**Kick-off: competition lifting machine for a school robotics team**

A school team needs a wheeled, radio-driven machine with a lift. In each match it crosses a carpeted indoor field, takes a large inflated ball from the floor and passes it over a rack. Other machines will push against it. We build two a year: one competes, one is for practice.

**The task**
- Ball: 1,016 mm across, 4.5 kg. The rack is 1,980 mm high.
- Full lift with the ball in under 4 s.
- The raised lift must stay up if power or radio fails, and the machine must stand on level floor with the ball at full height.
- Top speed at least 4 m/s. It must also push steadily with 400 N and turn on the spot.

**Limits at the start of a match**
- Height 1,524 mm. This is a competition rule, checked however the machine happens to stand.
- Length 1,050 mm and width 780 mm at most, without bumpers.
- Mass 60 kg at most, with battery, without bumpers or ball.

**What it must fit**
- The team's 12 V, 18 Ah sealed lead-acid batteries, 181 x 167 x 77 mm, changed between matches without tools.
- The team's own bumpers, along both sides.
- One main switch must stop every drive.

**Making it**
This is a middle-priced machine: sound parts, but no money for show. Our sponsor is a small jobbing machine shop. Two machines a year will not pay for moulds or dies, and the shop's lathe cannot take long bars. Students assemble and repair the machine with hand tools, often between matches, so worn parts must come off without cutting anything apart.

The designer's answer:

**Two metres of lift from a metre and a half of machine**

The ball starts on the floor and its underside must pass 1,980 mm, so I need about 2.1 m of travel from a machine no taller than 1,524 mm. A carriage on a fixed mast cannot travel further than the mast is tall. Three moving sections would need only 700 mm each, but add a set of tubes and rollers. Two travels of 1,050 mm do it: an inner stage rises in the mast, and a carriage rises in the stage. At full height the mast's and stage's guide brackets are still 213 mm apart, centre to centre.

A 3 mm rope runs from the winch over a sheave at the mast top, under one on the stage's foot and up to the top plate, where it is made fast. It continues over one at the stage's head to the carriage. If it ran on freely, friction would decide which part moved first. Made fast, it moves stage and carriage together, each along its own guides by half the rope wound in. A second rope, held at about 40 N by a spring, pulls the lift down.

I estimate the carriage at 8.5 kg and the stage at 3.5 kg. Net rope pull is (8.5 + 4.5 + 3.5/2) x 9.81 = 145 N. At the rope's 26.5 mm radius on the drum that is 3.8 N m, before friction. Two 550-size gearmotors, 35:1 overall, are rated at 5.5 N m together; one alone would have 2.75, too little. They stall at 25 N m. A self-locking worm would waste much of their power, so I use spur gears and a spring-applied 7 N m brake, released only while the winch runs.

The ball's centre hangs 592 mm ahead of the mast's centre, a moment of 26 N m; the carriage, with its jaw closed, adds about 14. Rollers 83.5 mm apart in height, on two sides, carry 40/(2 x 0.0835) = 240 N each. They are plain 16 mm ball bearings on the tube faces, with 0.4 mm of play. Shims set the side rollers to the welded frames.

**Pushing and sprinting**

With one gear ratio, 4 m/s on 152 mm wheels allows 10.5:1. Pushing 400 N would then draw about 46 A from each of four 337 W motors, on 40 A breakers. So each side has two ratios. At 22.2:1 the rated 18 N m a side gives 2 x 18/0.076 = 474 N at 27 A a motor. At 9.1:1 the free speed is 4.6 m/s. A three-tooth dog on the axle picks either gear, moved by a 19 mm air cylinder: 115 N at 4.1 bar. Compressor, tank, valves and cylinders cost 3 kg for that one job.

Four wheels 692 mm apart on a 655 mm track would need more grip to turn than they have to drive. I use six, with the centre pair 3 mm lower. The machine then stands on wheels 346 mm apart and turns more easily. The gearbox drives the centre axle directly, and a chain runs to each end axle, so a lost chain leaves the centre wheel driven.

With half the loaded weight on one wheel, 287 N, and a grip of 1.2, the wheel slips at 26 N m. On a 21-tooth sprocket of 21.3 mm radius that pulls the chain with 1.2 kN. Heavy-series #25 chain breaks at about 3.5 kN. The end bearing blocks slide over 3 mm in the rails, and cams hold the chain tension.

**Gripping a ball wider than the machine**

Arms that squeeze the ball at its middle would have to open past 1,016 mm from a machine 700 mm wide. I let the ball lie on a driven, rubber-covered roller between the carriage's feet, and close a jaw over its top. At the jaw's level the ball is only about 604 mm across, so two bowed arms fit round it, and folded they hang inside the machine's width. The roller pulls with 2.8/0.027 = 104 N at its rated torque, against 44 N of ball.

The jaw's gearmotor is limited to 20 N m. If one pad takes it all, that bends its arm's 10 mm plate at the 20 mm wide root with about 60 MPa. With a limit of 40 N m it would be about 120 MPa, and in 6 mm plate about 167 MPa even at 20 N m. Either is too much beside a weld in 6061: the arm could bend and drop the ball.

**Materials for two machines a year**

The frame, mast and stage are 6061-T6 box tube, sawn, drilled in jigs and TIG welded. Rails and uprights have 3 mm walls; the stage's uprights have 2 mm. Carriage and gearbox plates are laser cut from 6 mm plate, with bearing seats bored or reamed afterwards. Drive gears are case-hardened steel; sprockets and winch gears are 7075. Rounded 14 mm hexagon shafts replace keys on the axles and drum, and one flanged bearing, 15 x 28 mm, serves all of them. Bearings, motors, chains, brake and electrics are bought, except for three small encoder boards.

**Wires and assembly**

The battery lies flat at the rear under a cam-buckle strap, with its plug beside it. A 120 A main breaker is the stop switch. Each motor has its own pair of wires. Those for the carriage climb the left upright and run in a cable chain from the top plate, whose bend rises with the stage.

The welded frame comes first, then the relays, bearing blocks, gearboxes, axles, wheels and chains. The other electrics, the air parts and the battery go on the pan next. The carriage goes into the stage and the stage into the mast, from the front. The winch and ropes follow with the lift down, then the remaining wiring. With the bumper off, a wheel needs one screw. Each gearbox comes out as a unit, once the winch, the compressor and its own wheel and chains are off.

**Against the memo**

- Ball over the rack: met. Its underside reaches 2,102 mm, less about 8 mm of nod from roller play.
- Lift time: met on paper. About 2 s at loaded speed, and under 3 s if the last 76 mm creeps at 0.1 m/s.
- Start height: met as drawn, 1,520 mm level and 1,522 mm rocked back on the lower centre wheels. The 2 mm left must cover all welding errors, so each machine has to be measured. If the tolerances add up to more, the stage's uprights must be shortened before release.
- Length and width: met, 950 and 700 mm of the 1,050 and 780 allowed.
- Mass: to be weighed. The machine as drawn is estimated at 54 kg, which leaves 6 kg for the covers and the jaw's brake.
- Top speed: to be tested. The motors reach 4.6 m/s without load, which leaves 13% for drag.
- Push: the motors meet it with 474 N. The tyres need a grip of 0.76 for 400 N; to be tested on carpet.
- Turning on the spot: to be tested.
- Holding without power: met for the lift, with nearly twice the needed brake torque. Missed for the ball, which may come loose, since nothing locks the jaw. Its motor needs a spring-applied brake that keeps the grip. I still have to find room for it behind the motor, for another pair of wires in the cable chain and for a third relay: the compressor, the winch's brake and the shift valve take all four outputs of the other two.
- Standing with the ball raised: met. The ball tips with 4.5 x 0.418 = 1.9 kg m about the front wheels; the machine resists with about 54 x 0.346 = 18.7 kg m.
- Battery: met at its nominal size, 181 x 167 mm in a tray of 182 x 168 mm; strap and plug open by hand. The team's batteries have to be measured for that 1 mm.
- Main switch: met. It cuts every motor. With a spring-return valve, stored air could still shift the gears once, so the shift valve has two coils and stays put without current. Only a shift that has already begun runs to its end.
- Bumpers: missed so far. Four posts a side back them, but their screw holes must be drilled to suit the team's bumpers, whose fixings have to be measured first.
- Repair with hand tools: met for wheels, chains, gearboxes and winch, though a gearbox is no job for between matches. Tyres, the roller's rubber and the motor pinions are bonded, so a worn one is changed together with its wheel, roller or motor.
- Workshop: no piece needs a mould or die. The drum shaft is 526 mm long and rounded from end to end; the shop must say whether its lathe takes that, or we buy rounded bar.
- Cost: not costed; parts and shop hours must be priced before release.

Weak spots, all still open:
- Braking at about 0.3 g with the ball raised would tip the machine, by a rough estimate, and so would setting off backwards as hard. So whenever the lower limit switch does not see the stage, which is from 76 mm of lift on, the robot controller holds the machine to 1 m/s, and its acceleration and braking to 0.1 g, a third of that estimate. Above 1 m/s it must not let the lift rise past the switch, a rule the model lacks so far. The drive's speed controllers are set to coast, so that a lost radio does not brake harder. These values are still to be tested.
- Another machine can tip ours with the ball raised: a net push of 0.3 x 58.5 x 9.81 = 172 N gives the same 0.3 g, and ours alone can push with 400 N. Wheels farther apart or less mass aloft have to be worked out.
- At its rated torque the jaw needs a friction of about 0.37 on the ball at rest and 0.53 at half a g. Both are estimates to be tested.
- A stalled winch bends the drum shaft by up to 5 mm, and loads the top plate's rib to an estimated 63 MPa. Its controllers need a current limit.
- Pushing at the rated torque takes 108 A of the main breaker's 120, so the robot controller must make the lift wait.
- An end wheel that jams instead of slipping can load its chain with up to 96/0.0213 = 4.5 kN, enough to break it. The drive's controllers must limit each side to well under 3.5 x 21.3 = 75 N m.
- Gears, chains and rollers run open and need cleaning. Fingers can be caught, so the gears and chains need covers that unscrew; these add to the 54 kg. Their shapes have still to be worked out, round the wires, the air lines and the moving carriage.

**Open points**

The model that follows has none of these yet, and all are needed before release: jaw brake, the third relay, covers, current limits for drive and winch, the rules that hold the lift back above 1 m/s and while pushing, a safe stand against pushes, and screw holes for the bumpers.

design.py (build123d, millimetres) builds the pieces and their assembly, and ends with product, the parts list, where each made piece names the folder of its shop programs. Part 1 of 4:

FILE: design.py
"""Six-wheel competition robot with a two-stage mast lift, a pickup roller and a folding jaw."""

import math
from collections import defaultdict

from build123d import *


# x runs forward from the centre axle, z up from the floor. A name that ends in _D is a distance outward from the centre plane.
SIDES = RIGHT, LEFT = -1, 1
BOTTOM = (Align.CENTER, Align.CENTER, Align.MIN)
TOP = (Align.CENTER, Align.CENTER, Align.MAX)

# Stock and fits
TUBE_W, TUBE_H = 25, 50
WALL, LIGHT_WALL, TUBE_R = 3, 2, 1
PLATE = 6
LEAD_IN, HEX_LEAD_IN = 0.5, 0.6
HEX, HEX_ROUND = 14, 15
SMALL_HEX, JOURNAL = 10, 8
HEX_PLAY, END_FLOAT, SAWN_PLAY, GLUE_PLAY = 0.1, 0.3, 0.5, 0.03
PRESS, TIGHT = 0.01, 0.03  # interference of a ball bearing that its flange locates; of a pin or needle bearing that only the fit holds
CRUSH_SLEEVE = 8  # faced to its tube's measured width, it keeps a through bolt from flattening the tube
BOSS, WELD_CHAMFER = 10, 1.5  # welded into a tube where a screw needs more thread than the wall has
CLEAR = {3: 3.4, 4: 4.5, 5: 5.5, 6: 6.6}
PITCH = {3: 0.5, 4: 0.7, 5: 0.8, 6: 1, 8: 1, 16: 1.5}
RING_T, RING_GROOVE, RING_GROOVE_W, RING_END = 1, 13.4, 1.1, 3.5  # DIN 471 ring for 14 mm
MAGNET, MAGNET_T, MAGNET_SUNK = 6, 3, 1  # magnetised across; in steel it is only sunk this deep

# Bearings: bore, outside, width, flange, inner ring
BIG_BEARING = (HEX_ROUND, 28, 7, 30.5, 19.2)  # F6902
SMALL_BEARING = (JOURNAL, 22, 7, 25, 12.5)  # F608
BIG_SEAT, SMALL_SEAT, BEARING_W, FLANGE_T = BIG_BEARING[1] - PRESS, SMALL_BEARING[1] - PRESS, 7, 1.5
GUIDE_ROLLER, SIDE_ROLLER, ROLLER_W = 16, 13, 5
ROLLER_PLAY, SIDE_PLAY = 0.4, 0.5  # room for the tubes' tolerance and bow
SHIM_L, SHIM_W, SHIM_T = 44, 20, 1  # under each side roller's carrier; packed to suit the welded frames

# Base
FRAME_L, RAIL_Z = 950, 79
RAIL_D = 275  # inner face
RAIL_OUT_D, RAIL_TOP, RAIL_BOTTOM = RAIL_D + TUBE_W, RAIL_Z + TUBE_H / 2, RAIL_Z - TUBE_H / 2
REAR_X, MIDDLE_X, CROSS_Z = (TUBE_W - FRAME_L) / 2, -221.5, 77.5
POST_X = (REAR_X, MIDDLE_X, 209.5, -REAR_X)
PAN_T, PAN_LAP, PAN_FRONT = 4, 12, 190
PAN_D, PAN_WINGS_X, PAN_POST_D = 242, -376, 222  # ahead of its wings the pan is narrow, so that the chains hang free beside it

# Wheels and axles
WHEEL, TREAD_T, WHEEL_W, TREAD_WRAP = 152, 6, 30, 359
RIM_R, DISH_R, DISH, WEB = WHEEL / 2 - TREAD_T, 61.5, 7, 16
SPOKES, HUB_R, WINDOW_R, SPOKE_ROOT, SPOKE_TAPER = 5, 15, 61, 3.8, 16
SPOKE_FILLET = 3.2
AXLE_PITCH, AXLE_Z, DROP = 346, WHEEL / 2, 3
WHEEL_CLOCK = {RIGHT: (240, 300, 180), LEFT: (0, 180, 60)}  # rear, centre and front wheel on their hexagons
BLOCK_L, BLOCK_H, BLOCK_T, BLOCK_R, BLOCK_BOSS, BLOCK_BOSS_T, BLOCK_BOLT = 62, 40, 8, 4, 32, 3, 23
BLOCK_SLIDE, SLOT_PITCH, CAM_HOLE, CAM_X, CAM_Z = 1.5, AXLE_PITCH + 1, 5.1, 40, 6.5
CAM, CAM_PIN_HOLE, CAM_PIN_AT = 20, 3, 8  # on the rail's inner face
SPACER, SPACER_BORE, SPACER_L = 19, 15.2, 10
INNER_BEARING_D = RAIL_D - BLOCK_T - FLANGE_T
OUTER_BEARING_D = RAIL_OUT_D + BLOCK_T + FLANGE_T
HUB_D = OUTER_BEARING_D + SPACER_L
AXLE_END_D = HUB_D + WEB + SAWN_PLAY  # proud of the wheel: the screw tightens on the axle, and the snap ring only locates
SPROCKET_D = INNER_BEARING_D - 2 * SPACER_L
AXLE_START_D = SPROCKET_D - RING_END
AXLE_TAP = 18

# ANSI 25 chain
CHAIN_PITCH, CHAIN_ROLLER, CHAIN_H, CHAIN_INSIDE, CHAIN_PLATE = 6.35, 3.3, (5.8, 5), 3.2, 0.8
TOOTH_W, TOOTH_SEAT, TOOTH_TIP = 2.8, 1.7, 1.7
DRIVE_TEETH, DRIVE_HUB = 21, 22
WEAR_PAD = (24, 14, 2)  # on the cross tubes, under each drive chain's upper strand
ROLLER_TEETH, ROLLER_HUB, ROLLER_HUB_L, ROLLER_TEETH_AT, SET_SCREW_AT = 12, 17, 13, 4.5, 10.5

# Two-speed drive gearbox
MODULE, BACKLASH, SHIFT = 1.25, 0.1, 0.3
MOTOR_TEETH, CLUSTER_TEETH, LOW_TEETH, HIGH_TEETH = 11, 53, (15, 69), (29, 55)
CLUSTER_H, MOTOR_H = MODULE * sum(LOW_TEETH) / 2, 57.5
MOTOR_X = math.sqrt((MODULE * (MOTOR_TEETH + CLUSTER_TEETH) / 2) ** 2 - (MOTOR_H - CLUSTER_H) ** 2)
CASE_W, CASE_H, CASE_CROWN, CASE_BELLY, CASE_SKIRT, CASE_R = 150, 107, 40, 50, -14, 10
CASE_BOLTS = ((62, 0), (66, 29))  # through the rail; through the plates only
CASE_INSIDE, STANDOFF, STANDOFF_TAP = 60, 10, 14
STANDOFF_SEAT, STANDOFF_SUNK = STANDOFF + 0.05, 1.5  # the standoffs' ends locate the two plates
STANDOFF_L = CASE_INSIDE + 2 * STANDOFF_SUNK
CASE_D = 238
MOTOR_PLATE_D = CASE_D - CASE_INSIDE - PLATE
CASE_SPACER_L = RAIL_D - CASE_D - PLATE
CIM, CIM_L, CIM_PILOT, CIM_BOLTS, CIM_SHAFT, CIM_SHAFT_L, CIM_KEY = 63.5, 110, 19, 50.8, 8, 30, 2
KEY_HOLE, SHAFT_HOLE = 6, 24
GEAR_W, SHIFT_STROKE = 11, 12.7
DOG, DOG_T, DOG_TEETH, DOG_R, DOG_TOOTH_W, DOG_TOOTH_H, DOG_ARC = 46, 8, 3, 19.5, 6, 3.5, 20
POCKET_W, POCKET_H, POCKET_ARC, DOG_GAP, DOG_SCREW_SEAT = 6.6, 4, 30, 0.15, 12.5
CLUSTER_D = MOTOR_PLATE_D + PLATE + FLANGE_T
CLUSTER_L = CASE_INSIDE - 2 * FLANGE_T - END_FLOAT
LOW_GEAR_D = CLUSTER_D + SPACER_L + FLANGE_T
DOG_D = LOW_GEAR_D + GEAR_W + DOG_GAP
HIGH_GEAR_D = DOG_D + DOG_T + SHIFT_STROKE + DOG_GAP
OUTPUT_START_D = CLUSTER_D - BEARING_W - RING_END
OUTPUT_RINGS_D = (CLUSTER_D - BEARING_W - RING_T, LOW_GEAR_D - FLANGE_T + BEARING_W, HIGH_GEAR_D + GEAR_W + FLANGE_T - BEARING_W - RING_T)
CLUSTER_GEAR_W, CLUSTER_HUB, CLUSTER_HUB_L, LOW_PINION_W, HIGH_PINION_W, MOTOR_PINION_W = 8, 15, 2, 14, 12.5 - END_FLOAT, 12
SMALL_SPACER, SMALL_SPACER_BORE, SMALL_SPACER_L = 15, 11.8, 18.5
ROD, ROD_BORE, ROD_BORE_L, ROD_D, ROD_L, ROD_NECK, ROD_TAP = 6, 6.1, 57, 152, 58, 5, 8
COUPLER, COUPLER_L, COUPLER_SEAT, COUPLER_SEAT_L, COUPLER_ROOM, COUPLER_ROOM_L = 14, 18, 10, 4, 8, 8
MOUNT_BOLT, MOUNT_W, CYLINDER, CYLINDER_L, CYLINDER_NOSE = 26, 26, 21, 62, 16
MOUNT_D = MOTOR_PLATE_D - STANDOFF_L - PLATE

# Mast
MAST_X, MAST_TOP, HEIGHT, LIFT = 172, 1468, 1520, 1050  # lowered, it stays under the height limit whichever way the base rocks
MAST_D, GAP = 225, 14  # inner face of the uprights, and the room between the stages
MAST_BACK, MAST_FOOT = MAST_X - TUBE_H / 2, CROSS_Z + TUBE_W / 2
BRACE_TOP, BRACE_ANGLE, BRACE_BLOCK_W = 451, 45, 35
BRACE_CUT = TUBE_H / math.cos(math.radians(BRACE_ANGLE))
BRACE_L = (BRACE_TOP - BRACE_CUT / 2 - RAIL_TOP) / math.sin(math.radians(BRACE_ANGLE))
TOP_PLATE_Z, TOP_PLATE_T, TOP_PLATE_BACK, TOP_PLATE_FRONT, TOP_PLATE_ARM, TONGUE_W, TONGUE_X = 1429, 8, 92, 127, 14, 24, 152
RIB_T, RIB_H = 6, 30  # between the top brackets
DOUBLER_T, DOUBLER_L = 10, 300  # ahead of the rib, between the carriage's ears
STAGE_D = MAST_D - GAP - TUBE_W
STAGE_FOOT, STAGE_TOP = 155, HEIGHT - TUBE_W
STAGE_FOOT_W = 40  # flush with the stage's front; the return rope runs down behind it
STAGE_FOOT_X = MAST_X + (TUBE_H - STAGE_FOOT_W) / 2
BRACKET_L, BRACKET_H, BRACKET_T, CHEEK_T, CHEEK_L, BRACKET_BOLT, BRACKET_SEAT = 100, 25, 11, 4.8, 16, 15, 5
BRACKET_STEP, BRACKET_STEP_L = 7, 10  # in one end, where the jaw motor's mount passes the top left bracket
CHEEK_GAP = TUBE_H + 0.4
LUG_W, LUG_L, LUG_R, LUG_HOLE = 10, 17, 3, 9
TOP_BRACKET_Z, LOW_BRACKET_Z = MAST_TOP - BRACKET_H / 2, 192.5
GUIDE_X, SIDE_ROLLER_AT = (TUBE_H + GUIDE_ROLLER) / 2 + ROLLER_PLAY, GAP - SHIM_T - SIDE_ROLLER / 2 - SIDE_PLAY
GUIDE_SPACER, GUIDE_SPACER_BORE, GUIDE_SPACER_L = 8, 5.2, 4
LONG_GUIDE_SPACER, LONG_GUIDE_SPACER_L, SPACER_NOSE_L = 15, 16, 2.5
BUFFER, BUFFER_BUSH, BUFFER_T, BUFFER_SEAT = 40, 14, 10, 6
SENSOR, SENSOR_PROUD = 8, 1  # 1 mm from the passing bracket

# Rigging
ROPE, SHEAVE, SHEAVE_W, SHEAVE_GROOVE, SHEAVE_GROOVE_W = 3, 32, 8, 4, 5
SHEAVE_PIN, NEEDLE_BEARING = 6, 10  # HK0608
ROPE_R = SHEAVE / 2 - SHEAVE_GROOVE + ROPE / 2
HOLDER_W, HOLDER_AXLE, BASE_HOLDER_AXLE, HOLDER_NOSE, HOLDER_SLOT, HOLDER_THROAT, HOLDER_BOLT, HOLDER_TAP = 25, 23, 45, 7, 9, 17, 8.5, 11
TOP_SHEAVE_X, FOOT_SHEAVE_X, HEAD_SHEAVE_X, BASE_SHEAVE_X, RETURN_Y = 106, 131, 160, 161, -28
SHELF_T, SHELF_W, SHELF_BACK, SHELF_FRONT, SHELF_RIGHT = 8, 48, 120, 194, -16
ROPE_HOLE, KEY_WAY_IN, KNOT_HOLE, KNOT_R = 5, 9, 4, 28
FERRULE, FERRULE_FLANGE, FERRULE_FLANGE_T = 8, 14, 2
ROPE_BUSH, ROPE_BUSH_BORE, ROPE_BUSH_FLANGE, ROPE_BUSH_FLANGE_T = 14.1, 7, 18, 2
SPRING_WIRE, SPRING, SPRING_COILS, SPRING_FREE, SPRING_L, SPRING_STOP_L = 1.2, 12, 11, 54, 28, 20
TAKE_UP = 18  # slack that the spring can take out of the ropes as they are rigged

# Winch; u runs up the braces from the drum
WINCH_ALONG, WINCH_BOLTS_U = 100, (-98, 48)  # drum below the braces' upper end; bolts
WINCH_X = MAST_BACK - WINCH_ALONG * math.cos(math.radians(BRACE_ANGLE))
WINCH_Z = BRACE_TOP - BRACE_CUT / 2 - WINCH_ALONG * math.sin(math.radians(BRACE_ANGLE))
WINCH_MODULE, WINCH_TEETH, WINCH_GEAR_W, WINCH_HUB, WINCH_HUB_L = 1.5, (35, 53), 12, 20, 4.5
WINCH_MOTOR_V, WINCH_LOBE, WINCH_EAR = 35, 34, 9
WINCH_MOTOR_U = -math.sqrt((WINCH_MODULE * sum(WINCH_TEETH) / 2) ** 2 - WINCH_MOTOR_V**2)
WINCH_SPACER_L, WINCH_BAR_W = 20, 44
WINCH_BAR_D = RAIL_D - WINCH_SPACER_L - PLATE
WINCH_PLATE_D = WINCH_BAR_D - WINCH_SPACER_L - PLATE
WINCH_END_D = WINCH_BAR_D + PLATE + 2 * FLANGE_T
WINCH_MAGNET_D = WINCH_END_D + MAGNET_T - MAGNET_SUNK
BRAKE, BRAKE_T, BRAKE_BOLTS, BRAKE_SEAT, BRAKE_BORE = 84, 17, 76, 14, 32  # between the left bar and its brace
BRAKE_HUB, BRAKE_HUB_Z, BRAKE_DISC, BRAKE_DISC_Z = 24, (2, 12), 60, (4, 7)
DRUM_SHAFT_L = WINCH_END_D + WINCH_BAR_D + PLATE + BRAKE_HUB_Z[1] + 1
WINCH_GEAR_D = WINCH_PLATE_D - FLANGE_T + BEARING_W
WINCH_FLANGE_D = WINCH_BAR_D - FLANGE_T  # the end bearings' flanges face inward, and shut the gear and the drum in between them
WINCH_GEAR_L = WINCH_FLANGE_D - WINCH_GEAR_D - END_FLOAT
DRUM, DRUM_W, DRUM_FLANGE, DRUM_FLANGE_T, DRUM_SPIGOT_L, DRUM_TAP = 50, 100, 86, 3, 12, 9
DRUM_HUB, DRUM_HUB_T = 62, 0.6
DRUM_TUBE, DRUM_TUBE_WALL = 18, 1.2
DRUM_Y = (WINCH_GEAR_D - BEARING_W - WINCH_FLANGE_D) / 2
DRUM_TUBE_L = WINCH_GEAR_D - BEARING_W - DRUM_Y - DRUM_W / 2 - END_FLOAT
DRUM_R = (DRUM + ROPE) / 2

# Gearmotors: head across, head long, motor across, bolt circle, bolt size, bolt angles
WINCH_MOTOR = (60, 44, 38, 48, 4, (45, 135, 225, 315))
ROLLER_MOTOR = (38, 50, 36, 28, 4, (0, 90, 180, 270))
JAW_MOTOR = (42, 72, 36, 32, 5, (45, 135, 225, 315))
CAN_L, PILOT = 57, 20
CIM_SEAT, PILOT_SEAT = CIM_PILOT + 0.05, PILOT + 0.05

# Carriage; its plates are drawn from the shaft in the heel
HEEL_X, HEEL_Z = 250, 83
PLATE_BACK, PLATE_FRONT, PLATE_TOP, PIVOT_H, PIVOT = -40, 24, 873, 846, 20
FOOT_L, FOOT_R, HEEL_R, THROAT_R, TOE, TOE_R = 159, 41, 32, 50, (190, -35), 7
ROLLER_SPAN, ROLLER_DROP, ROLLER_NOSE_R = 31 * CHAIN_PITCH, 4, 20  # at the rails' front ends, where a ball on the floor meets it before the plates
ROLLER_AT = (math.sqrt(ROLLER_SPAN**2 - ROLLER_DROP**2), -ROLLER_DROP)
WEB_H, WEB_PITCH, WEBS, WEB_W, FIRST_WINDOW, TOP_WINDOW = 59, 101.6, 8, 18, 2, 830
WINDOW_BACK, WINDOW_FRONT, WINDOW_CORNER = -32, 19, 3
WEB_HEIGHTS = [WEB_H + k * WEB_PITCH for k in range(WEBS)]
TIES = [*((0, h) for h in WEB_HEIGHTS), (FOOT_L / 2, 0)]
GEARMOTOR_H = 36 * CHAIN_PITCH
EAR_BACK, EAR_BOTTOM, EAR_TOP, EAR_BAR, EAR_WINDOW, EAR_POST_W, TAB_BACK, TAB_BOTTOM = -121, 213, 316, 5, (237, 287), 20, -13, 254
GUIDE_HEIGHTS, BAR_ROLLER = (221.5, 305), 8
EAR_MIDDLE = (EAR_BOTTOM + EAR_TOP) / 2
OUTER_PLATE_D = STAGE_D - GAP - PLATE
TIE, TIE_L, TIE_HOLE = 8, 25, 4.1  # close holes, which line up the bearings of the two plates
INNER_PLATE_D = OUTER_PLATE_D - TIE_L - PLATE
BEAM_W, BEAM_H, BEAM_X, BEAM_HEIGHTS = 30, 20, 181, (225, 301.5)
JOURNAL_L, JOURNAL_TAP = BEARING_W - 0.3, 10
JACK_D = INNER_PLATE_D - FLANGE_T + BEARING_W
JACK_L = 2 * ROLLER_HUB_L
PICKUP, PICKUP_COVER, PICKUP_D, PLUG_T, PLUG_L = 40, 7, 126 - END_FLOAT, 2, 12
BALL_AT = (514, 427)  # middle of the 1,016 mm ball, just off the floor: it lies on the roller and against the inner plates

# Jaw: two bowed arms close round the ball's cap, and their pads bear 42 degrees past its crown. Folded, they hang edge-on beside the plates' front edges
JAW_RANGE, JAW_GRIP = 115, 87
ARM_T, ARM_BACK, ARM_TOP, ARM_ROOT, ARM_END = 10, 17, 6, 25, 20
HOOP_AT, HOOP_R, HOOP_W, FINGER_AT = 535, 313, 27, (835, 191)  # along the arm from the pivot, and out from the centre plane
FINGER, FINGER_L, PAD, PAD_STUD_L = 12, 22, 20, 10
BUSH_FLANGE, BUSH_FLANGE_T, BUSH_PLAY, COUPLING, COUPLING_L, COUPLING_SCREW = 26, 2.5, 0.1, 22, 22, 5
BUSH_L = BUSH_FLANGE_T + PLATE + 2 * SAWN_PLAY
JAW_HUB_R, JAW_HUB_T, JAW_NOTCH_R = PLATE_FRONT, 20, 17.5
JAW_HUB_D = OUTER_PLATE_D + PLATE + SAWN_PLAY + BUSH_FLANGE_T
JAW_END_D, COUPLING_D = JAW_HUB_D + JAW_HUB_T, JAW_HUB_D - BUSH_L - COUPLING_L
JAW_SHAFT_Y = (-JAW_END_D, COUPLING_D + COUPLING_L / 2 - 0.5)
STOP_PIN, STOP_PIN_L, STOP_PIN_R = 6, 50, 21  # one for each arm, straight behind the pivot
JAW_BLOCK_W, JAW_BLOCK_L, JAW_BLOCK_T, JAW_BLOCK_AT, JAW_BLOCK_BOLT = 10, 40, 27, (-30, 4), 14
JAW_MOUNT_R, JAW_MOTOR_D = 22, OUTER_PLATE_D + 2 * PLATE + JAW_BLOCK_T

# Cable chain from the top plate to the carriage: its bight rises with the stage
CARRIER_T, CARRIER_W, CARRIER_R, CARRIER_X, CARRIER_Y, BIGHT_Z = 12.5, 58, 38, 154, 99, 229
CARRIER_END_L, CARRIER_CHEEK, CARRIER_BOLT = 40, 5, 15
HANGER_W, HANGER_T, HANGER_H, HANGER_BOLT, HANGER_TAP = 25, 10, 198, 7.5, 12
HANGER_X, HANGER_L = CARRIER_X + 2 * CARRIER_R - HEEL_X, INNER_PLATE_D - CARRIER_Y + CARRIER_W / 2

# Encoder boards
BOARD_L, BOARD_W, BOARD_T, BOARD_BOLT, BOARD_TILT, BOARD_GAP, BOARD_SPACER, BOARD_HOLE, BOARD_PLUG_X = 68, 22, 1.6, 29, -20, 3, 5, 3.2, 16
AXLE_BOARD_SPACER_L = RAIL_D - BLOCK_T - AXLE_START_D + BOARD_GAP
WINCH_BOARD_SPACER_L = WINCH_MAGNET_D + BOARD_GAP - WINCH_BAR_D - PLATE

# Equipment on the pan, of which the battery and the compressor stand above the rails: length, width, height of each unit and where it stands
FOOT_T, FOOT_W = 4, 10
BATTERY, BATTERY_AT, BATTERY_PLAY, BATTERY_R = (167, 181, 77), (-344, -18), 0.5, 3
TRAY_X = BATTERY[0] / 2 + BATTERY_PLAY
STRAP_W, STRAP_T, STRAP_SLOT, BUCKLE = 25, 1.5, (30, 5), (32, 40, 8)
STOP_LEG, STOP_T, STOP_L, STOP_BOLT = 20, 4, 100, 35
FENCE_L, FENCE_X = 24, -69  # at the battery's sides, behind its strap
CONTROLLER, CONTROLLER_SPOTS = (50, 54, 48), [(-143, (k - 3.5) * 56 + math.copysign(12, k - 3.5), 0) for k in range(8)]
UNITS = {
    "Speed controller": (CONTROLLER, CONTROLLER_SPOTS[:6]),
    "Roller controller": (CONTROLLER, CONTROLLER_SPOTS[6:7]),
    "Jaw controller": (CONTROLLER, CONTROLLER_SPOTS[7:]),
    "Breaker panel": ((84, 100, 36), [(-335, 168, 0)]),
    "Main breaker": ((54, 48, 44), [(-420, 168, 90)]),
    "Battery plug": ((36, 80, 16), [(-360, 96, 90)]),
    "Robot controller": ((126, 96, 30), [(-318, -168, 0)]),
    "Radio modem": ((76, 46, 24), [(-422, -168, 90)]),
    "Relay": ((36, 44, 28), [(-57, y, 90) for y in (-66, 66)]),
    "Compressor": ((126, 54, 96), [(0, 0, 0)]),
    "Air tank": ((180, 50, 50), [(112, -130, 90)]),
    "Regulator": ((60, 30, 46), [(112, 40, 90)]),
    "Shift valve": ((60, 24, 30), [(112, 135, 90)]),
}
CASE_OPENING, CASE_OPENING_D = 100, 93


def polar(radius, angle):
    return radius * math.cos(math.radians(angle)), radius * math.sin(math.radians(angle))


def pitch_radius(teeth):
    return CHAIN_PITCH / 2 / math.sin(math.pi / teeth)


def unit_feet(name):
    """The two screws of a unit on the pan, in the unit's own coordinates."""
    if name == "Battery plug":
        return [(0, y) for y in (20, 32)]
    return [(way * (UNITS[name][0][0] + FOOT_W) / 2, 0) for way in SIDES]


BOARD_HOLES = [polar(way * BOARD_BOLT, BOARD_TILT) for way in SIDES]
STOP_BOLTS = [(way * (TRAY_X + (STOP_LEG + STOP_T) / 2), y) for way in SIDES for y in (-STOP_BOLT, STOP_BOLT)]
PAN_BOLTS = [tuple((Pos(x, y) * Rot(0, 0, turn) * Pos(*foot)).position)[:2] for name, (_, spots) in UNITS.items() for x, y, turn in spots for foot in unit_feet(name)]
PAN_BOLTS += [(BATTERY_AT[0] + x, BATTERY_AT[1] + y) for x, y in STOP_BOLTS]


# ---- Sketches that several pieces share


def tube_section(width, height, wall):
    with BuildSketch() as section:
        RectangleRounded(width, height, TUBE_R)
        Rectangle(width - 2 * wall, height - 2 * wall, mode=Mode.SUBTRACT)
    return section.sketch


def hexagon(across_flats):
    with BuildSketch() as section:
        RegularPolygon(across_flats / 2, 6, major_radius=False)
    return section.sketch


def half_section(points):
    """An outline of (radius, z) points, to be revolved about z."""
    with BuildSketch(Plane.XZ) as section:
        Polygon(*points, align=None)
    return section.sketch.faces()[0]


def belt_outline(circles):
    """The outline that a string takes round (x, y, radius) circles, listed anticlockwise. A negative radius makes a hollow."""
    normals = []
    for (ax, ay, ar), (bx, by, br) in zip(circles, circles[1:] + circles[:1]):
        normals.append(math.degrees(math.atan2(by - ay, bx - ax) - math.acos((ar - br) / math.hypot(bx - ax, by - ay))))
    with BuildSketch() as outline:
        with BuildLine():
            for k, (x, y, r) in enumerate(circles):
                nx, ny, nr = circles[(k + 1) % len(circles)]
                sweep = (normals[k] - normals[k - 1]) % math.copysign(360, r)
                CenterArc((x, y), abs(r), normals[k - 1] + 180 * (r < 0), sweep)
                Line(Vector(x, y) + polar(r, normals[k]), Vector(nx, ny) + polar(nr, normals[k]))
        make_face()
    return outline.sketch


def corners(sketch, *points):
    return [sketch.vertices().sort_by_distance((*point, 0))[0] for point in points]


def gear_outline(module, teeth, shift=0):
    """Involute teeth of 20 degrees, the first on the x axis."""
    pressure, pitch = math.radians(20), module * teeth / 2
    base, tip, root = pitch * math.cos(pressure), pitch + module * (1 + shift), pitch - module * (1.25 - shift)
    thickness = module * (math.pi / 2 + 2 * shift * math.tan(pressure)) - BACKLASH

    def half_tooth(radius):
        roll = math.acos(min(base / radius, 1))
        return math.degrees(thickness / 2 / pitch + math.tan(pressure) - pressure - math.tan(roll) + roll)

    start = max(base, root)
    flank = (start, (start + tip) / 2, tip)
    with BuildSketch() as outline:
        with BuildLine():
            for k in range(teeth):
                middle = 360 * k / teeth
                for way in SIDES:
                    ThreePointArc(*(polar(r, middle + way * half_tooth(r)) for r in flank))
                    if start > root:
                        Line(*(polar(r, middle + way * half_tooth(start)) for r in (root, start)))
                Line(*(polar(tip, middle + way * half_tooth(tip)) for way in SIDES))
                Line(polar(root, middle + half_tooth(start)), polar(root, middle + 360 / teeth - half_tooth(start)))
        make_face()
    return outline.sketch


def sprocket_outline(teeth):
    """Roller seats on the pitch circle; each flank is an arc about the next seat."""
    radius = pitch_radius(teeth)
    with BuildSketch() as outline:
        with BuildLine():
            for k in range(teeth):
                seat, after = (Vector(polar(radius, 360 * n / teeth)) for n in (k, k + 1))
                before, chord = Vector(polar(radius, 360 * (k - 1) / teeth)), (after - seat).normalized()
                ThreePointArc(seat + (before - seat).normalized() * TOOTH_SEAT, seat * (1 - TOOTH_SEAT / radius), seat + chord * TOOTH_SEAT)
                flank = CHAIN_PITCH - TOOTH_SEAT
                point = (seat + after) / 2 + (seat + after).normalized() * math.sqrt(flank**2 - CHAIN_PITCH**2 / 4)
                RadiusArc(seat + chord * TOOTH_SEAT, point, -flank)
                RadiusArc(point, after - chord * TOOTH_SEAT, -flank)
        make_face()
        Circle(radius + TOOTH_TIP, mode=Mode.INTERSECT)
    return outline.sketch


def tapped_hole(size, depth):
    """A blind thread down from z = 0, with the tap drill's hole below it."""
    core, drilled = (size - PITCH[size]) / 2, depth + 3 * PITCH[size]
    with BuildPart() as hole:
        revolve(half_section([(0, 0), (size / 2, 0), (size / 2, -depth), (core, -depth), (core, -drilled), (0, -drilled - 0.6 * core)]), Axis.Z)
    return hole.part


def led_in_bore(diameter, depth):
    """A through bore down from z = 0, with a lead-in at its mouth."""
    r = diameter / 2
    with BuildPart() as bore:
        revolve(half_section([(0, 0), (r + LEAD_IN, 0), (r, -LEAD_IN), (r, -depth), (0, -depth)]), Axis.Z)
    return bore.part


def hex_bore(across_flats, length):
    """A broached hexagon up from z = 0, with a lead-in at both mouths."""
    r, lead = across_flats / 2, HEX_LEAD_IN
    with BuildPart() as bore:
        extrude(hexagon(across_flats + HEX_PLAY), length)
        revolve(half_section([(0, 0), (r + lead, 0), (r, lead), (r, length - lead), (r + lead, length), (0, length)]), Axis.Z)
    return bore.part


def plain_tube(width, height, wall, length):
    with BuildPart() as tube:
        extrude(tube_section(width, height, wall), length)
    return tube.part


def sleeve(outside, bore, length, edge=0.3):
    with BuildPart() as ring:
        Cylinder(outside / 2, length, align=BOTTOM)
        if edge:
            chamfer(ring.edges().filter_by(GeomType.CIRCLE), edge)
        Hole(bore / 2)
    return ring.part


def tapped_rod(outside, length, size, depth):
    with BuildPart() as rod:
        Cylinder(outside / 2, length, align=BOTTOM)
        chamfer(rod.edges().filter_by(GeomType.CIRCLE), LEAD_IN)
        with Locations(Pos(0, 0, length), Rot(180, 0, 0)):
            add(tapped_hole(size, depth), mode=Mode.SUBTRACT)
    return rod.part


# ---- Base

SLEEVE_HOLE = CRUSH_SLEEVE + 0.1


def make_crush_sleeve():
    return sleeve(CRUSH_SLEEVE, CLEAR[5], TUBE_W, edge=0)


def make_side_rail():
    """Along x, its side faces across z. The end slots let the bearing blocks slide to tension the chains."""
    with BuildPart() as rail:
        extrude(Plane.YZ * tube_section(TUBE_H, TUBE_W, WALL), FRAME_L / 2, both=True)
        with BuildSketch():
            with GridLocations(2 * SLOT_PITCH, 0, 2, 1):
                SlotCenterToCenter(2 * BLOCK_SLIDE, BLOCK_BOSS + 0.1)
                with GridLocations(2 * BLOCK_BOLT, 0, 2, 1):
                    Circle(CLEAR[5] / 2 + BLOCK_SLIDE)
            for z, hole in ((CAM_Z, SLEEVE_HOLE), (-CAM_Z, CAM_HOLE)):
                with Locations((0, z)), GridLocations(2 * (AXLE_PITCH - CAM_X), 0, 2, 1):
                    Circle(hole / 2)
            with Locations((0, -DROP)):
                Circle(BLOCK_BOSS / 2 + 0.05)
                with GridLocations(2 * BLOCK_BOLT, 0, 2, 1):
                    Circle(CLEAR[5] / 2)
                with GridLocations(2 * CASE_BOLTS[0][0], 0, 2, 1):
                    Circle(SLEEVE_HOLE / 2)
        extrude(amount=TUBE_W, both=True, mode=Mode.SUBTRACT)
    return rail.part


def make_rear_tube():
    return plain_tube(TUBE_W, TUBE_H, LIGHT_WALL, 2 * RAIL_D)


def make_middle_tube():
    """Low enough to pass between the strands of the chains"""
    return plain_tube(TUBE_W, TUBE_W, LIGHT_WALL, 2 * RAIL_D)


def make_bumper_post():
    return plain_tube(TUBE_W, TUBE_H, LIGHT_WALL, TUBE_H)


def cross_tube(width, height, wall, half_length, holes):
    """Along y; holes are (x, y, diameter in the upper wall, diameter in the lower wall)."""
    with BuildPart() as tube:
        extrude(Plane.XZ * tube_section(width, height, wall), half_length, both=True)
        for x, y, upper, lower in holes:
            with Locations((x, y)):
                Cylinder(upper / 2, height, align=BOTTOM, mode=Mode.SUBTRACT)
                Cylinder(lower / 2, height, align=TOP, mode=Mode.SUBTRACT)
    return tube.part


FOOT_TUBE_HOLES = [(BASE_SHEAVE_X - MAST_X, RETURN_Y + way * HOLDER_BOLT, CLEAR[4], KEY_WAY_IN) for way in SIDES]


def make_foot_tube():
    return cross_tube(TUBE_H, TUBE_W, WALL, RAIL_D, FOOT_TUBE_HOLES)


def make_belly_pan():
    """Its wings are welded under the rails, and its posts under the cross tubes. The gearboxes hang in its notches, and the equipment screws into it."""
    wing, notch = RAIL_D + PAN_LAP, CASE_OPENING / 2
    half = [(PAN_FRONT, PAN_D), (notch, PAN_D), (notch, CASE_OPENING_D), (-notch, CASE_OPENING_D), (-notch, PAN_D), (PAN_WINGS_X, PAN_D), (PAN_WINGS_X, wing), (PAN_LAP - FRAME_L / 2, wing)]
    with BuildPart() as pan:
        with BuildSketch() as outline:
            Polygon(*half, *((x, -y) for x, y in reversed(half)), align=None)
            fillet(outline.vertices(), 8)
            with Locations(BATTERY_AT):
                with GridLocations(74, 82, 2, 2):
                    RectangleRounded(60, 68, 8, mode=Mode.SUBTRACT)
                with GridLocations(0, BATTERY[1] + STRAP_T, 1, 2):
                    SlotOverall(*STRAP_SLOT, mode=Mode.SUBTRACT)
            with Locations((MIDDLE_X + 12, 0), (MAST_X - 10, 0)), GridLocations(0, 96, 1, 4):
                RectangleRounded(36, 80, 8, mode=Mode.SUBTRACT)
            with Locations(*PAN_BOLTS):
                Circle(4 / 2, mode=Mode.SUBTRACT)
        extrude(amount=PAN_T)
    return pan.part


def make_pan_post():
    return plain_tube(TUBE_W, TUBE_W, LIGHT_WALL, CROSS_Z - TUBE_W / 2 - RAIL_BOTTOM)


def make_battery_stop():
    with BuildPart() as stop:
        with BuildSketch(Plane.XZ):
            Rectangle(STOP_LEG, STOP_T, align=Align.MIN)
            Rectangle(STOP_T, STOP_LEG, align=Align.MIN)
        extrude(amount=STOP_L / 2, both=True)
        with Locations(*((x - TRAY_X, y) for x, y in STOP_BOLTS if x > 0)):
            Hole(CLEAR[4] / 2)
    return stop.part


def make_battery_fence():
    with BuildPart() as fence:
        Box(FENCE_L, STOP_T, STOP_LEG, align=BOTTOM)
    return fence.part


# ---- Wheels and axles


def spoke_windows():
    with BuildSketch() as windows:
        Circle(WINDOW_R)
        Circle(HUB_R, mode=Mode.SUBTRACT)
        tip = SPOKE_ROOT / 2 + RIM_R * math.tan(math.radians(SPOKE_TAPER / 2))
        with PolarLocations(0, SPOKES, start_angle=90):
            Polygon((0, -SPOKE_ROOT / 2), (RIM_R, -tip), (RIM_R, tip), (0, SPOKE_ROOT / 2), align=None, mode=Mode.SUBTRACT)
        fillet(windows.vertices(), SPOKE_FILLET)
    return windows.sketch


def make_wheel():
    face, web, lip = WHEEL_W / 2, WEB / 2, DISH_R + DISH
    with BuildPart() as wheel:
        revolve(half_section([(0, -web), (DISH_R, -web), (lip, -face), (RIM_R, -face), (RIM_R, face), (lip, face), (DISH_R, web), (0, web)]), Axis.Z)
        extrude(spoke_windows(), face, both=True, mode=Mode.SUBTRACT)
        with Locations((0, 0, -web)):
            add(hex_bore(HEX, WEB), mode=Mode.SUBTRACT)
    return wheel.part


def make_tread():
    """A strip round the rim; its ends leave a narrow seam."""
    with BuildPart() as tread:
        revolve(half_section([(RIM_R, 0), (WHEEL / 2, 0), (WHEEL / 2, WHEEL_W), (RIM_R, WHEEL_W)]), Axis.Z, TREAD_WRAP)
    return tread.part


def bearing_block(bolt_hole, board_holes=()):
    """Its face on the rail is z = 0; the boss goes into the rail's slot."""
    with BuildPart() as block:
        with BuildSketch():
            RectangleRounded(BLOCK_L, BLOCK_H, BLOCK_R)
        extrude(amount=BLOCK_T)
        Cylinder(BLOCK_BOSS / 2, BLOCK_BOSS_T, align=TOP)
        chamfer(block.edges().sort_by(Axis.Z)[0], LEAD_IN)
        with Locations((0, 0, BLOCK_T)):
            add(led_in_bore(BIG_SEAT, BLOCK_T + BLOCK_BOSS_T), mode=Mode.SUBTRACT)
        with GridLocations(2 * BLOCK_BOLT, 0, 2, 1):
            Hole(bolt_hole / 2)
        for spot in board_holes:
            with Locations(spot):
                Hole(3 / 2)
    return block.part


def make_outer_bearing_block():
    return bearing_block(CLEAR[5])


def make_inner_bearing_block():
    return bearing_block(5, BOARD_HOLES)


def hex_shaft(length, grooves):
    """Hexagon bar from z = 0, its corners turned to fit the bearings, with ring grooves."""
    r = HEX_ROUND / 2
    with BuildPart() as shaft:
        extrude(hexagon(HEX), length)
        revolve(half_section([(0, 0), (r - 1, 0), (r, 1), (r, length - 1), (r - 1, length), (0, length)]), Axis.Z, mode=Mode.INTERSECT)
        for z in grooves:
            with Locations((0, 0, z - (RING_GROOVE_W - RING_T) / 2)):
                add(sleeve(2 * HEX, RING_GROOVE, RING_GROOVE_W, edge=0), mode=Mode.SUBTRACT)
    return shaft.part


def make_end_axle():
    """The wheel screws on at one end; the other has a pocket for an encoder's magnet."""
    length = AXLE_END_D - AXLE_START_D
    with BuildPart() as axle:
        add(hex_shaft(length, [RING_END - RING_T]))
        Cylinder(MAGNET / 2 + 0.05, MAGNET_T, align=BOTTOM, mode=Mode.SUBTRACT)
        with Locations((0, 0, length)):
            add(tapped_hole(6, AXLE_TAP), mode=Mode.SUBTRACT)
    return axle.part


def make_shaft_spacer():
    return sleeve(SPACER, SPACER_BORE, SPACER_L)


def make_chain_cam():
    """Turned on its bolt by a pin spanner, it pushes an end axle's block along the rail's slot and keeps it there."""
    with BuildPart() as cam:
        Cylinder(CAM / 2, BLOCK_T, align=BOTTOM)
        with Locations((BLOCK_SLIDE, 0)):
            Hole(CAM_HOLE / 2)
        with Locations((BLOCK_SLIDE - CAM_PIN_AT, 0)):
            Hole(CAM_PIN_HOLE / 2)
    return cam.part


def sprocket(teeth, hub, length, teeth_at, across_flats):
    with BuildPart() as wheel:
        Cylinder(hub / 2, length, align=BOTTOM)
        chamfer(wheel.edges().filter_by(GeomType.CIRCLE), 0.3)
        extrude(Pos(0, 0, teeth_at) * sprocket_outline(teeth), TOOTH_W / 2, both=True)
        add(hex_bore(across_flats, length), mode=Mode.SUBTRACT)
    return wheel.part


def make_drive_sprocket():
    return sprocket(DRIVE_TEETH, DRIVE_HUB, SPACER_L, SPACER_L / 2, HEX)


# ---- Drive gearbox


CASE_HOLES = [(way * x, y) for x, y in CASE_BOLTS for way in SIDES]
MOTOR_SPOTS = [(way * MOTOR_X, MOTOR_H) for way in SIDES]
MOTOR_BOLTS = [(x, y + way * CIM_BOLTS / 2) for x, y in MOTOR_SPOTS for way in SIDES]
MOUNT_BOLTS = [(way * MOUNT_BOLT, 0) for way in SIDES]


def case_outline():
    side, shoulder, skirt = CASE_W / 2 - CASE_R, CASE_W / 2 - MOTOR_X, CASE_SKIRT + CASE_R
    with BuildSketch() as outline:
        add(belt_outline([(side, skirt, CASE_R), (MOTOR_X, MOTOR_H, shoulder), (0, CASE_H - CASE_CROWN, CASE_CROWN), (-MOTOR_X, MOTOR_H, shoulder), (-side, skirt, CASE_R)]))
        Circle(CASE_BELLY)
        fillet(corners(outline, (-CASE_BELLY, CASE_SKIRT), (CASE_BELLY, CASE_SKIRT)), PLATE)
    return outline.sketch


def make_gearbox_plate():
    """The plate next to the rail; a key reaches the motors' screws through it. The cluster bearing goes in from z = PLATE."""
    with BuildPart() as plate:
        extrude(case_outline(), PLATE)
        Hole(SHAFT_HOLE / 2)
        with Locations(*MOTOR_SPOTS):
            Hole(PILOT / 2)
        with Locations(*MOTOR_BOLTS):
            Hole(KEY_HOLE / 2)
        with Locations(*((x, y, PLATE) for x, y in CASE_HOLES)):
            CounterBoreHole(CLEAR[5] / 2, STANDOFF_SEAT / 2, STANDOFF_SUNK)
        with Locations((0, CLUSTER_H, PLATE)):
            add(led_in_bore(SMALL_SEAT, PLATE), mode=Mode.SUBTRACT)
    return plate.part


def make_motor_plate():
    with BuildPart() as plate:
        with BuildSketch():
            add(case_outline())
            SlotArc(CenterArc((0, 0), 31, 215, 110, mode=Mode.PRIVATE), 22, mode=Mode.SUBTRACT)
            with Locations((0, 85)):
                RectangleRounded(40, 26, 10, mode=Mode.SUBTRACT)
            with Locations((0, 27)):
                SlotOverall(56, 12, mode=Mode.SUBTRACT)
            with Locations((-43, 9), (43, 9)):
                Circle(11, mode=Mode.SUBTRACT)
        extrude(amount=PLATE)
        with Locations(*MOTOR_BOLTS, *MOUNT_BOLTS):
            Hole(CLEAR[5] / 2)
        with Locations(*((x, y, PLATE) for x, y in CASE_HOLES)):
            CounterBoreHole(CLEAR[5] / 2, STANDOFF_SEAT / 2, STANDOFF_SUNK)
        for spots, seat in (([(0, 0)], BIG_SEAT), ([(0, CLUSTER_H)], SMALL_SEAT), (MOTOR_SPOTS, CIM_SEAT)):
            with Locations(*((x, y, PLATE) for x, y in spots)):
                add(led_in_bore(seat, PLATE), mode=Mode.SUBTRACT)
    return plate.part


def make_gearbox_standoff():
    return tapped_rod(STANDOFF, STANDOFF_L, 5, STANDOFF_TAP)


def make_gearbox_spacer():
    return sleeve(STANDOFF, CLEAR[5], CASE_SPACER_L)


def hex_gear(module, teeth, shift, width, across_flats, hub=0, below=0, above=0):
    """A gear on a hexagon; its hub stands out below and above the teeth."""
    with BuildPart() as gear:
        extrude(Pos(0, 0, below) * gear_outline(module, teeth, shift), width)
        if hub:
            Cylinder(hub / 2, below + width + above, align=BOTTOM)
        add(hex_bore(across_flats, below + width + above), mode=Mode.SUBTRACT)
    return gear.part


def make_cluster_gear():
    return hex_gear(MODULE, CLUSTER_TEETH, -SHIFT, CLUSTER_GEAR_W, SMALL_HEX, CLUSTER_HUB, below=CLUSTER_HUB_L)


def make_low_pinion():
    return hex_gear(MODULE, LOW_TEETH[0], SHIFT, LOW_PINION_W, SMALL_HEX)


def make_high_pinion():
    return hex_gear(MODULE, HIGH_TEETH[0], 0, HIGH_PINION_W, SMALL_HEX, CLUSTER_HUB, above=CLUSTER_HUB_L)


def dog_slots(width, arc):
    with BuildSketch() as slots:
        for k in range(DOG_TEETH):
            SlotArc(CenterArc((0, 0), DOG_R, 360 * k / DOG_TEETH - arc / 2, arc, mode=Mode.PRIVATE), width)
    return slots.sketch


def dog_gear(teeth, shift):
    """Runs free on a bearing that is pressed in from z = 0; the dog drops into the pockets of its other face."""
    with BuildPart() as gear:
        extrude(gear_outline(MODULE, teeth, shift), GEAR_W)
        with Locations(Rot(180, 0, 0)):
            add(led_in_bore(BIG_SEAT, GEAR_W), mode=Mode.SUBTRACT)
        extrude(Pos(0, 0, GEAR_W - POCKET_H) * dog_slots(POCKET_W, POCKET_ARC), POCKET_H, dir=(0, 0, 1), mode=Mode.SUBTRACT)
    return gear.part


def make_low_gear():
    return dog_gear(LOW_TEETH[1], -SHIFT)


def make_high_gear():
    return dog_gear(HIGH_TEETH[1], 0)


def make_dog():
    with BuildPart() as dog:
        Cylinder(DOG / 2, DOG_T)
        extrude(dog_slots(DOG_TOOTH_W, DOG_ARC), DOG_T / 2 + DOG_TOOTH_H, both=True)
        extrude(hexagon(HEX + HEX_PLAY), DOG_T, both=True, mode=Mode.SUBTRACT)
        with Locations(Rot(90, 0, 0)):
            Hole(3 / 2)
            Cylinder(CLEAR[3] / 2, DOG, align=BOTTOM, mode=Mode.SUBTRACT)
            with Locations((0, 0, DOG_SCREW_SEAT)):
                Cylinder(3, DOG, align=BOTTOM, mode=Mode.SUBTRACT)
    return dog.part


SHIFT_SLOT_Z, SHIFT_SLOT_W = DOG_D + (DOG_T + SHIFT_STROKE) / 2 - OUTPUT_START_D, 4


def make_output_shaft():
    """The centre axle, bored for the shift rod and slotted for the dog's screw."""
    length = AXLE_END_D - OUTPUT_START_D
    with BuildPart() as shaft:
        add(hex_shaft(length, [d - OUTPUT_START_D for d in OUTPUT_RINGS_D]))
        Cylinder(ROD_BORE / 2, ROD_BORE_L, align=BOTTOM, mode=Mode.SUBTRACT)
        with BuildSketch(Plane.XZ), Locations((0, SHIFT_SLOT_Z)):
            SlotCenterToCenter(SHIFT_STROKE, SHIFT_SLOT_W, rotation=90)
        extrude(amount=HEX, both=True, mode=Mode.SUBTRACT)
        with Locations((0, 0, length)):
            add(tapped_hole(6, AXLE_TAP), mode=Mode.SUBTRACT)
    return shaft.part


def journal_shaft(length, tapped=True):
    """Small hexagon bar from z = 0 to length, with a journal beyond each end."""
    with BuildPart() as shaft:
        extrude(hexagon(SMALL_HEX), length)
        with Locations(Pos(0, 0, length), Rot(180, 0, 0)):
            Cylinder(JOURNAL / 2, JOURNAL_L, align=BOTTOM)
        chamfer(shaft.edges().sort_by(Axis.Z)[:1] + shaft.edges().sort_by(Axis.Z)[-1:], LEAD_IN)
        if tapped:
            with Locations(Pos(0, 0, length + JOURNAL_L), Pos(0, 0, -JOURNAL_L) * Rot(180, 0, 0)):
                add(tapped_hole(4, JOURNAL_TAP), mode=Mode.SUBTRACT)
    return shaft.part


def make_cluster_shaft():
    return journal_shaft(CLUSTER_L, tapped=False)


def make_small_spacer():
    return sleeve(SMALL_SPACER, SMALL_SPACER_BORE, SMALL_SPACER_L)


ROD_HOLE_Z = DOG_D + DOG_T / 2 - ROD_D


def make_shift_rod():
    r, neck = ROD / 2, ROD_NECK / 2
    with BuildPart() as rod:
        revolve(half_section([(0, 0), (neck, 0), (r, r - neck), (r, ROD_L - LEAD_IN), (r - LEAD_IN, ROD_L), (0, ROD_L)]), Axis.Z)
        with Locations(Rot(180, 0, 0)):
            add(tapped_hole(3, ROD_TAP), mode=Mode.SUBTRACT)
        with Locations(Plane.XZ * Pos(0, ROD_HOLE_Z)):
            Hole(3.1 / 2)
    return rod.part


def make_shift_coupler():
    """Screws on the cylinder's rod. The small bearing in which the shift rod turns is bonded in, since it is pulled as well as pushed."""
    with BuildPart() as coupler:
        add(sleeve(COUPLER, 6, COUPLER_L, LEAD_IN))
        with Locations((0, 0, COUPLER_L)):
            add(led_in_bore(COUPLER_SEAT + GLUE_PLAY, COUPLER_SEAT_L), mode=Mode.SUBTRACT)
            Cylinder(COUPLER_ROOM / 2, COUPLER_ROOM_L, align=TOP, mode=Mode.SUBTRACT)
    return coupler.part


def make_cylinder_mount():
    with BuildPart() as mount:
        extrude(belt_outline([(MOUNT_BOLT, 0, 8), (0, 0, MOUNT_W / 2), (-MOUNT_BOLT, 0, 8), (0, 0, MOUNT_W / 2)]), PLATE)
        Hole(CYLINDER_NOSE / 2 + 0.25)
        with Locations(*MOUNT_BOLTS):
            Hole(CLEAR[5] / 2)
    return mount.part


# ---- Mast and inner stage


def post(wall, length, holes):
    """Upright along z; holes are (x, z, diameter, sides), a side being the wall at -y or +y."""
    with BuildPart() as tube:
        extrude(tube_section(TUBE_H, TUBE_W, wall), length)
        for x, z, diameter, sides in holes:
            for side in sides:
                with Locations(Plane((x, 0, z), z_dir=(0, side, 0))):
                    Cylinder(diameter / 2, TUBE_W, align=BOTTOM, mode=Mode.SUBTRACT)
    return tube.part


DOWN_BUFFER_Z = LOW_BRACKET_Z - BRACKET_H / 2 - BUFFER / 2
UP_BUFFER_Z = MAST_TOP - BRACKET_H - LUG_L - BUFFER / 2 - LIFT
CARRIAGE_BUFFERS_Z = (HEEL_Z + EAR_BOTTOM - BUFFER / 2, HEEL_Z + EAR_TOP + BUFFER / 2 + LIFT)
# Each limit switch sees the stage's bracket, or its lug, over the last 38 mm of the stage's travel
SENSORS_Z = (LOW_BRACKET_Z + BRACKET_H / 2 + LUG_L - SENSOR / 2, LOW_BRACKET_Z - BRACKET_H / 2 + SENSOR / 2 + LIFT)
UPRIGHT_BOSSES = [(0, DOWN_BUFFER_Z), *((way * BRACKET_BOLT, TOP_BRACKET_Z) for way in SIDES)]
STAGE_BOSSES_Z, BOSS_HOLE = (UP_BUFFER_Z, *CARRIAGE_BUFFERS_Z), BOSS + 0.1
UPRIGHT_HOLES = [(x, z - MAST_FOOT, BOSS_HOLE, [-1]) for x, z in UPRIGHT_BOSSES]
SENSOR_HOLES = [(0, z - MAST_FOOT, SENSOR, SIDES) for z in SENSORS_Z]
STAGE_HOLES = [(0, z - STAGE_FOOT, BOSS_HOLE, SIDES) for z in STAGE_BOSSES_Z]
STAGE_HOLES += [(way * BRACKET_BOLT, LOW_BRACKET_Z - STAGE_FOOT, SLEEVE_HOLE, SIDES) for way in SIDES]


def make_right_upright():
    return post(WALL, MAST_TOP - MAST_FOOT, UPRIGHT_HOLES)


def make_left_upright():
    """Also carries the two limit switches"""
    return post(WALL, MAST_TOP - MAST_FOOT, UPRIGHT_HOLES + SENSOR_HOLES)


def make_stage_upright():
    return post(LIGHT_WALL, STAGE_TOP - STAGE_FOOT, STAGE_HOLES)


def make_upright_boss():
    """Stands on the inside of the outer wall. It is welded into the inner one, dressed flush and tapped."""
    return sleeve(BOSS, 5, TUBE_W - WALL, WELD_CHAMFER)


def make_stage_boss():
    """Welded into both walls, dressed flush and tapped."""
    return sleeve(BOSS, 5, TUBE_W, WELD_CHAMFER)

def make_buffer_bush():
    with BuildPart() as bush:
        add(sleeve(BUFFER_BUSH, CLEAR[5], BUFFER_T))
        with Locations((0, 0, BUFFER_T)):
            Hole(5, BUFFER_T - BUFFER_SEAT)
    return bush.part


def make_buffer():
    return sleeve(BUFFER, BUFFER_BUSH, BUFFER_T, edge=0)


RETURN_X, ROPE_BUSH_HOLE, ROPE_BUSH_RING_Z = BASE_SHEAVE_X + ROPE_R, ROPE_BUSH - 0.1, TUBE_W + END_FLOAT
STAGE_TOP_HOLES = [(HEAD_SHEAVE_X - MAST_X, way * HOLDER_BOLT, KEY_WAY_IN, CLEAR[4]) for way in SIDES]
STAGE_FOOT_HOLES = [(RETURN_X - STAGE_FOOT_X, RETURN_Y, ROPE_BUSH_HOLE, ROPE_BUSH_HOLE)]


def make_stage_top_tube():
    return cross_tube(TUBE_H, TUBE_W, WALL, STAGE_D + TUBE_W, STAGE_TOP_HOLES)


def make_stage_foot_tube():
    return cross_tube(STAGE_FOOT_W, TUBE_W, WALL, STAGE_D, STAGE_FOOT_HOLES)


def make_rope_bush():
    """Keeps the return rope off the edges of the stage's foot tube. It is pressed in up to its flange at z = 0, and a snap ring secures it."""
    r, bore, flange, end = ROPE_BUSH / 2, ROPE_BUSH_BORE / 2, ROPE_BUSH_FLANGE / 2, ROPE_BUSH_RING_Z + RING_END
    with BuildPart() as bush:
        revolve(half_section([(bore + 1, -ROPE_BUSH_FLANGE_T), (flange, -ROPE_BUSH_FLANGE_T), (flange, 0), (r, 0), (r, end - LEAD_IN), (r - LEAD_IN, end),
                              (bore + 1, end), (bore, end - 1), (bore, 1 - ROPE_BUSH_FLANGE_T)]), Axis.Z)
        with Locations((0, 0, ROPE_BUSH_RING_Z - (RING_GROOVE_W - RING_T) / 2)):
            add(sleeve(ROPE_BUSH_FLANGE, RING_GROOVE, RING_GROOVE_W, edge=0), mode=Mode.SUBTRACT)
    return bush.part


def make_brace():
    """Along x from the drum's axis, mitred to the rail below and to its block above."""
    low, high, half = WINCH_ALONG - BRACE_L, WINCH_ALONG, TUBE_H / 2
    with BuildPart() as brace:
        extrude(Plane.YZ * tube_section(TUBE_H, TUBE_W, LIGHT_WALL), BRACE_L, both=True)
        with BuildSketch():
            Polygon((low + half, -half), (high - half, -half), (high + half, half), (low - half, half), align=None)
        extrude(amount=TUBE_W, both=True, mode=Mode.INTERSECT)
        with Locations(*((u, 0) for u in WINCH_BOLTS_U)):
            Hole(SLEEVE_HOLE / 2)
    return brace.part


def make_brace_block():
    return plain_tube(BRACE_BLOCK_W, RAIL_OUT_D - MAST_D - TUBE_W, WALL, BRACE_CUT)


ANCHOR_X = (FOOT_SHEAVE_X + HEAD_SHEAVE_X) / 2
CARRIER_BOLTS = [(0, way * CARRIER_BOLT) for way in SIDES]


def make_top_plate():
    """Ties the uprights behind the carriage's way, and hangs two sheaves. The lift rope is knotted in one tongue, and the cable chain hangs from the other."""
    outside, front, apron, reach = MAST_D + TUBE_W, MAST_X + TUBE_H / 2, TOP_PLATE_FRONT + DOUBLER_T, CARRIER_X + CARRIER_T / 2
    edge, chain_y = outside + TOP_PLATE_ARM, [CARRIER_Y + way * CARRIER_W / 2 for way in SIDES]
    half = [(TONGUE_X, TONGUE_W / 2), (apron, TONGUE_W / 2), (apron, DOUBLER_L / 2), (TOP_PLATE_FRONT, DOUBLER_L / 2), (TOP_PLATE_FRONT, MAST_D),
            (MAST_BACK, MAST_D), (MAST_BACK, outside), (front, outside), (front, edge), (TOP_PLATE_BACK, edge)]
    half = [(x - MAST_X, y) for x, y in half]
    with BuildPart() as plate:
        with BuildSketch() as outline:
            Polygon(*half, *((x, -y) for x, y in reversed(half)), align=None)
            with Locations((apron - MAST_X, chain_y[0])):
                Rectangle(reach - apron, CARRIER_W, align=Align.MIN)
            for radius, points in ((13, half[-2:]), (4, half[:2] + half[3:5])):
                fillet(corners(outline, *((x, way * y) for x, y in points for way in SIDES)), radius)
            fillet(corners(outline, *((x - MAST_X, y) for x in (apron, reach) for y in chain_y)), 4)
        extrude(amount=TOP_PLATE_T)
        with Locations(*((TOP_SHEAVE_X - MAST_X, y) for y in (0, RETURN_Y))), GridLocations(0, 2 * HOLDER_BOLT, 1, 2):
            Hole(CLEAR[4] / 2)
        with Locations((CARRIER_X - MAST_X, CARRIER_Y)), Locations(*CARRIER_BOLTS):
            Hole(CLEAR[4] / 2)
        with Locations((ANCHOR_X - MAST_X, 0)):
            Hole(ROPE_HOLE / 2)
    return plate.part


def make_top_rib():
    """Stands on the top plate, and carries the ropes' pull to the uprights."""
    with BuildPart() as rib:
        Box(RIB_T, 2 * (MAST_D - SHIM_T - BRACKET_T - 1), RIB_H, align=BOTTOM)
    return rib.part


def make_top_doubler():
    """Backs the rib in the middle of its span, so that the stalled winch bends it with about 63 MPa."""
    with BuildPart() as doubler:
        Box(DOUBLER_T, DOUBLER_L, RIB_H, align=BOTTOM)
    return doubler.part


def bracket_outline():
    with BuildSketch() as outline:
        Rectangle(BRACKET_L, BRACKET_H)
        Rectangle(LUG_W, BRACKET_H / 2 + LUG_L, align=(Align.CENTER, Align.MIN))
        fillet(corners(outline, *((way * LUG_W / 2, BRACKET_H / 2) for way in SIDES)), LUG_R)
    return outline.sketch


def make_guide_bracket():
    """Its cheeks straddle one tube; two rollers run on the faces of the next, and one on the lug runs on its side."""
    with BuildPart() as bracket:
        extrude(bracket_outline(), BRACKET_T)
        with GridLocations(CHEEK_GAP + CHEEK_T, 0, 2, 1):
            Box(CHEEK_T, BRACKET_H, CHEEK_L, align=TOP)
        with Locations(((BRACKET_STEP_L - BRACKET_L) / 2, 0, BRACKET_T)):
            Box(BRACKET_STEP_L, BRACKET_H, BRACKET_STEP, align=TOP, mode=Mode.SUBTRACT)
        with GridLocations(2 * GUIDE_X, 0, 2, 1):
            Hole(5 / 2)
        with Locations((0, 0, BRACKET_T)), GridLocations(2 * BRACKET_BOLT, 0, 2, 1):
            CounterBoreHole(CLEAR[5] / 2, 5, BRACKET_T - BRACKET_SEAT)
        with Locations(Plane.YZ * Pos(BRACKET_H / 2 + LUG_HOLE, SIDE_ROLLER_AT)):
            Hole(4 / 2)
    return bracket.part


def make_guide_shim():
    with BuildPart() as shim:
        with BuildSketch():
            RectangleRounded(SHIM_L, SHIM_W, 2)
        extrude(amount=SHIM_T)
        with GridLocations(2 * BRACKET_BOLT, 0, 2, 1):
            Hole(CLEAR[5] / 2)
    return shim.part


def make_guide_spacer():
    return sleeve(GUIDE_SPACER, GUIDE_SPACER_BORE, GUIDE_SPACER_L, edge=0)


def make_long_guide_spacer():
    """A broad foot for the roller's overhang, and a nose that bears on the inner ring only."""
    with BuildPart() as spacer:
        Cylinder(LONG_GUIDE_SPACER / 2, LONG_GUIDE_SPACER_L - SPACER_NOSE_L, align=BOTTOM)
        Cylinder(GUIDE_SPACER / 2, LONG_GUIDE_SPACER_L, align=BOTTOM)
        Hole(GUIDE_SPACER_BORE / 2)
    return spacer.part


def make_spring_stop():
    return sleeve(GUIDE_SPACER, GUIDE_SPACER_BORE, SPRING_STOP_L, edge=0)


def make_sheave():
    with BuildPart() as sheave:
        Cylinder(SHEAVE / 2, SHEAVE_W)
        with BuildSketch(Plane.XZ), Locations((SHEAVE / 2, 0)):
            SlotOverall(2 * SHEAVE_GROOVE, SHEAVE_GROOVE_W)
        revolve(axis=Axis.Z, mode=Mode.SUBTRACT)
        with Locations((0, 0, SHEAVE_W / 2)):
            add(led_in_bore(NEEDLE_BEARING - TIGHT, SHEAVE_W), mode=Mode.SUBTRACT)
    return sheave.part


def sheave_holder(axle):
    with BuildPart() as holder:
        Box(HOLDER_W, HOLDER_W, axle + HOLDER_NOSE, align=BOTTOM)
        with Locations((0, 0, axle - HOLDER_THROAT)):
            Box(HOLDER_W, HOLDER_SLOT, HOLDER_THROAT + HOLDER_NOSE, align=BOTTOM, mode=Mode.SUBTRACT)
        with Locations(Plane.XZ * Pos(0, axle)):
            Hole((SHEAVE_PIN - TIGHT) / 2)
        with GridLocations(0, 2 * HOLDER_BOLT, 1, 2), Locations(Rot(180, 0, 0)):
            add(tapped_hole(4, HOLDER_TAP), mode=Mode.SUBTRACT)
    return holder.part


def make_sheave_holder():
    return sheave_holder(HOLDER_AXLE)


def make_base_sheave_holder():
    return sheave_holder(BASE_HOLDER_AXLE)
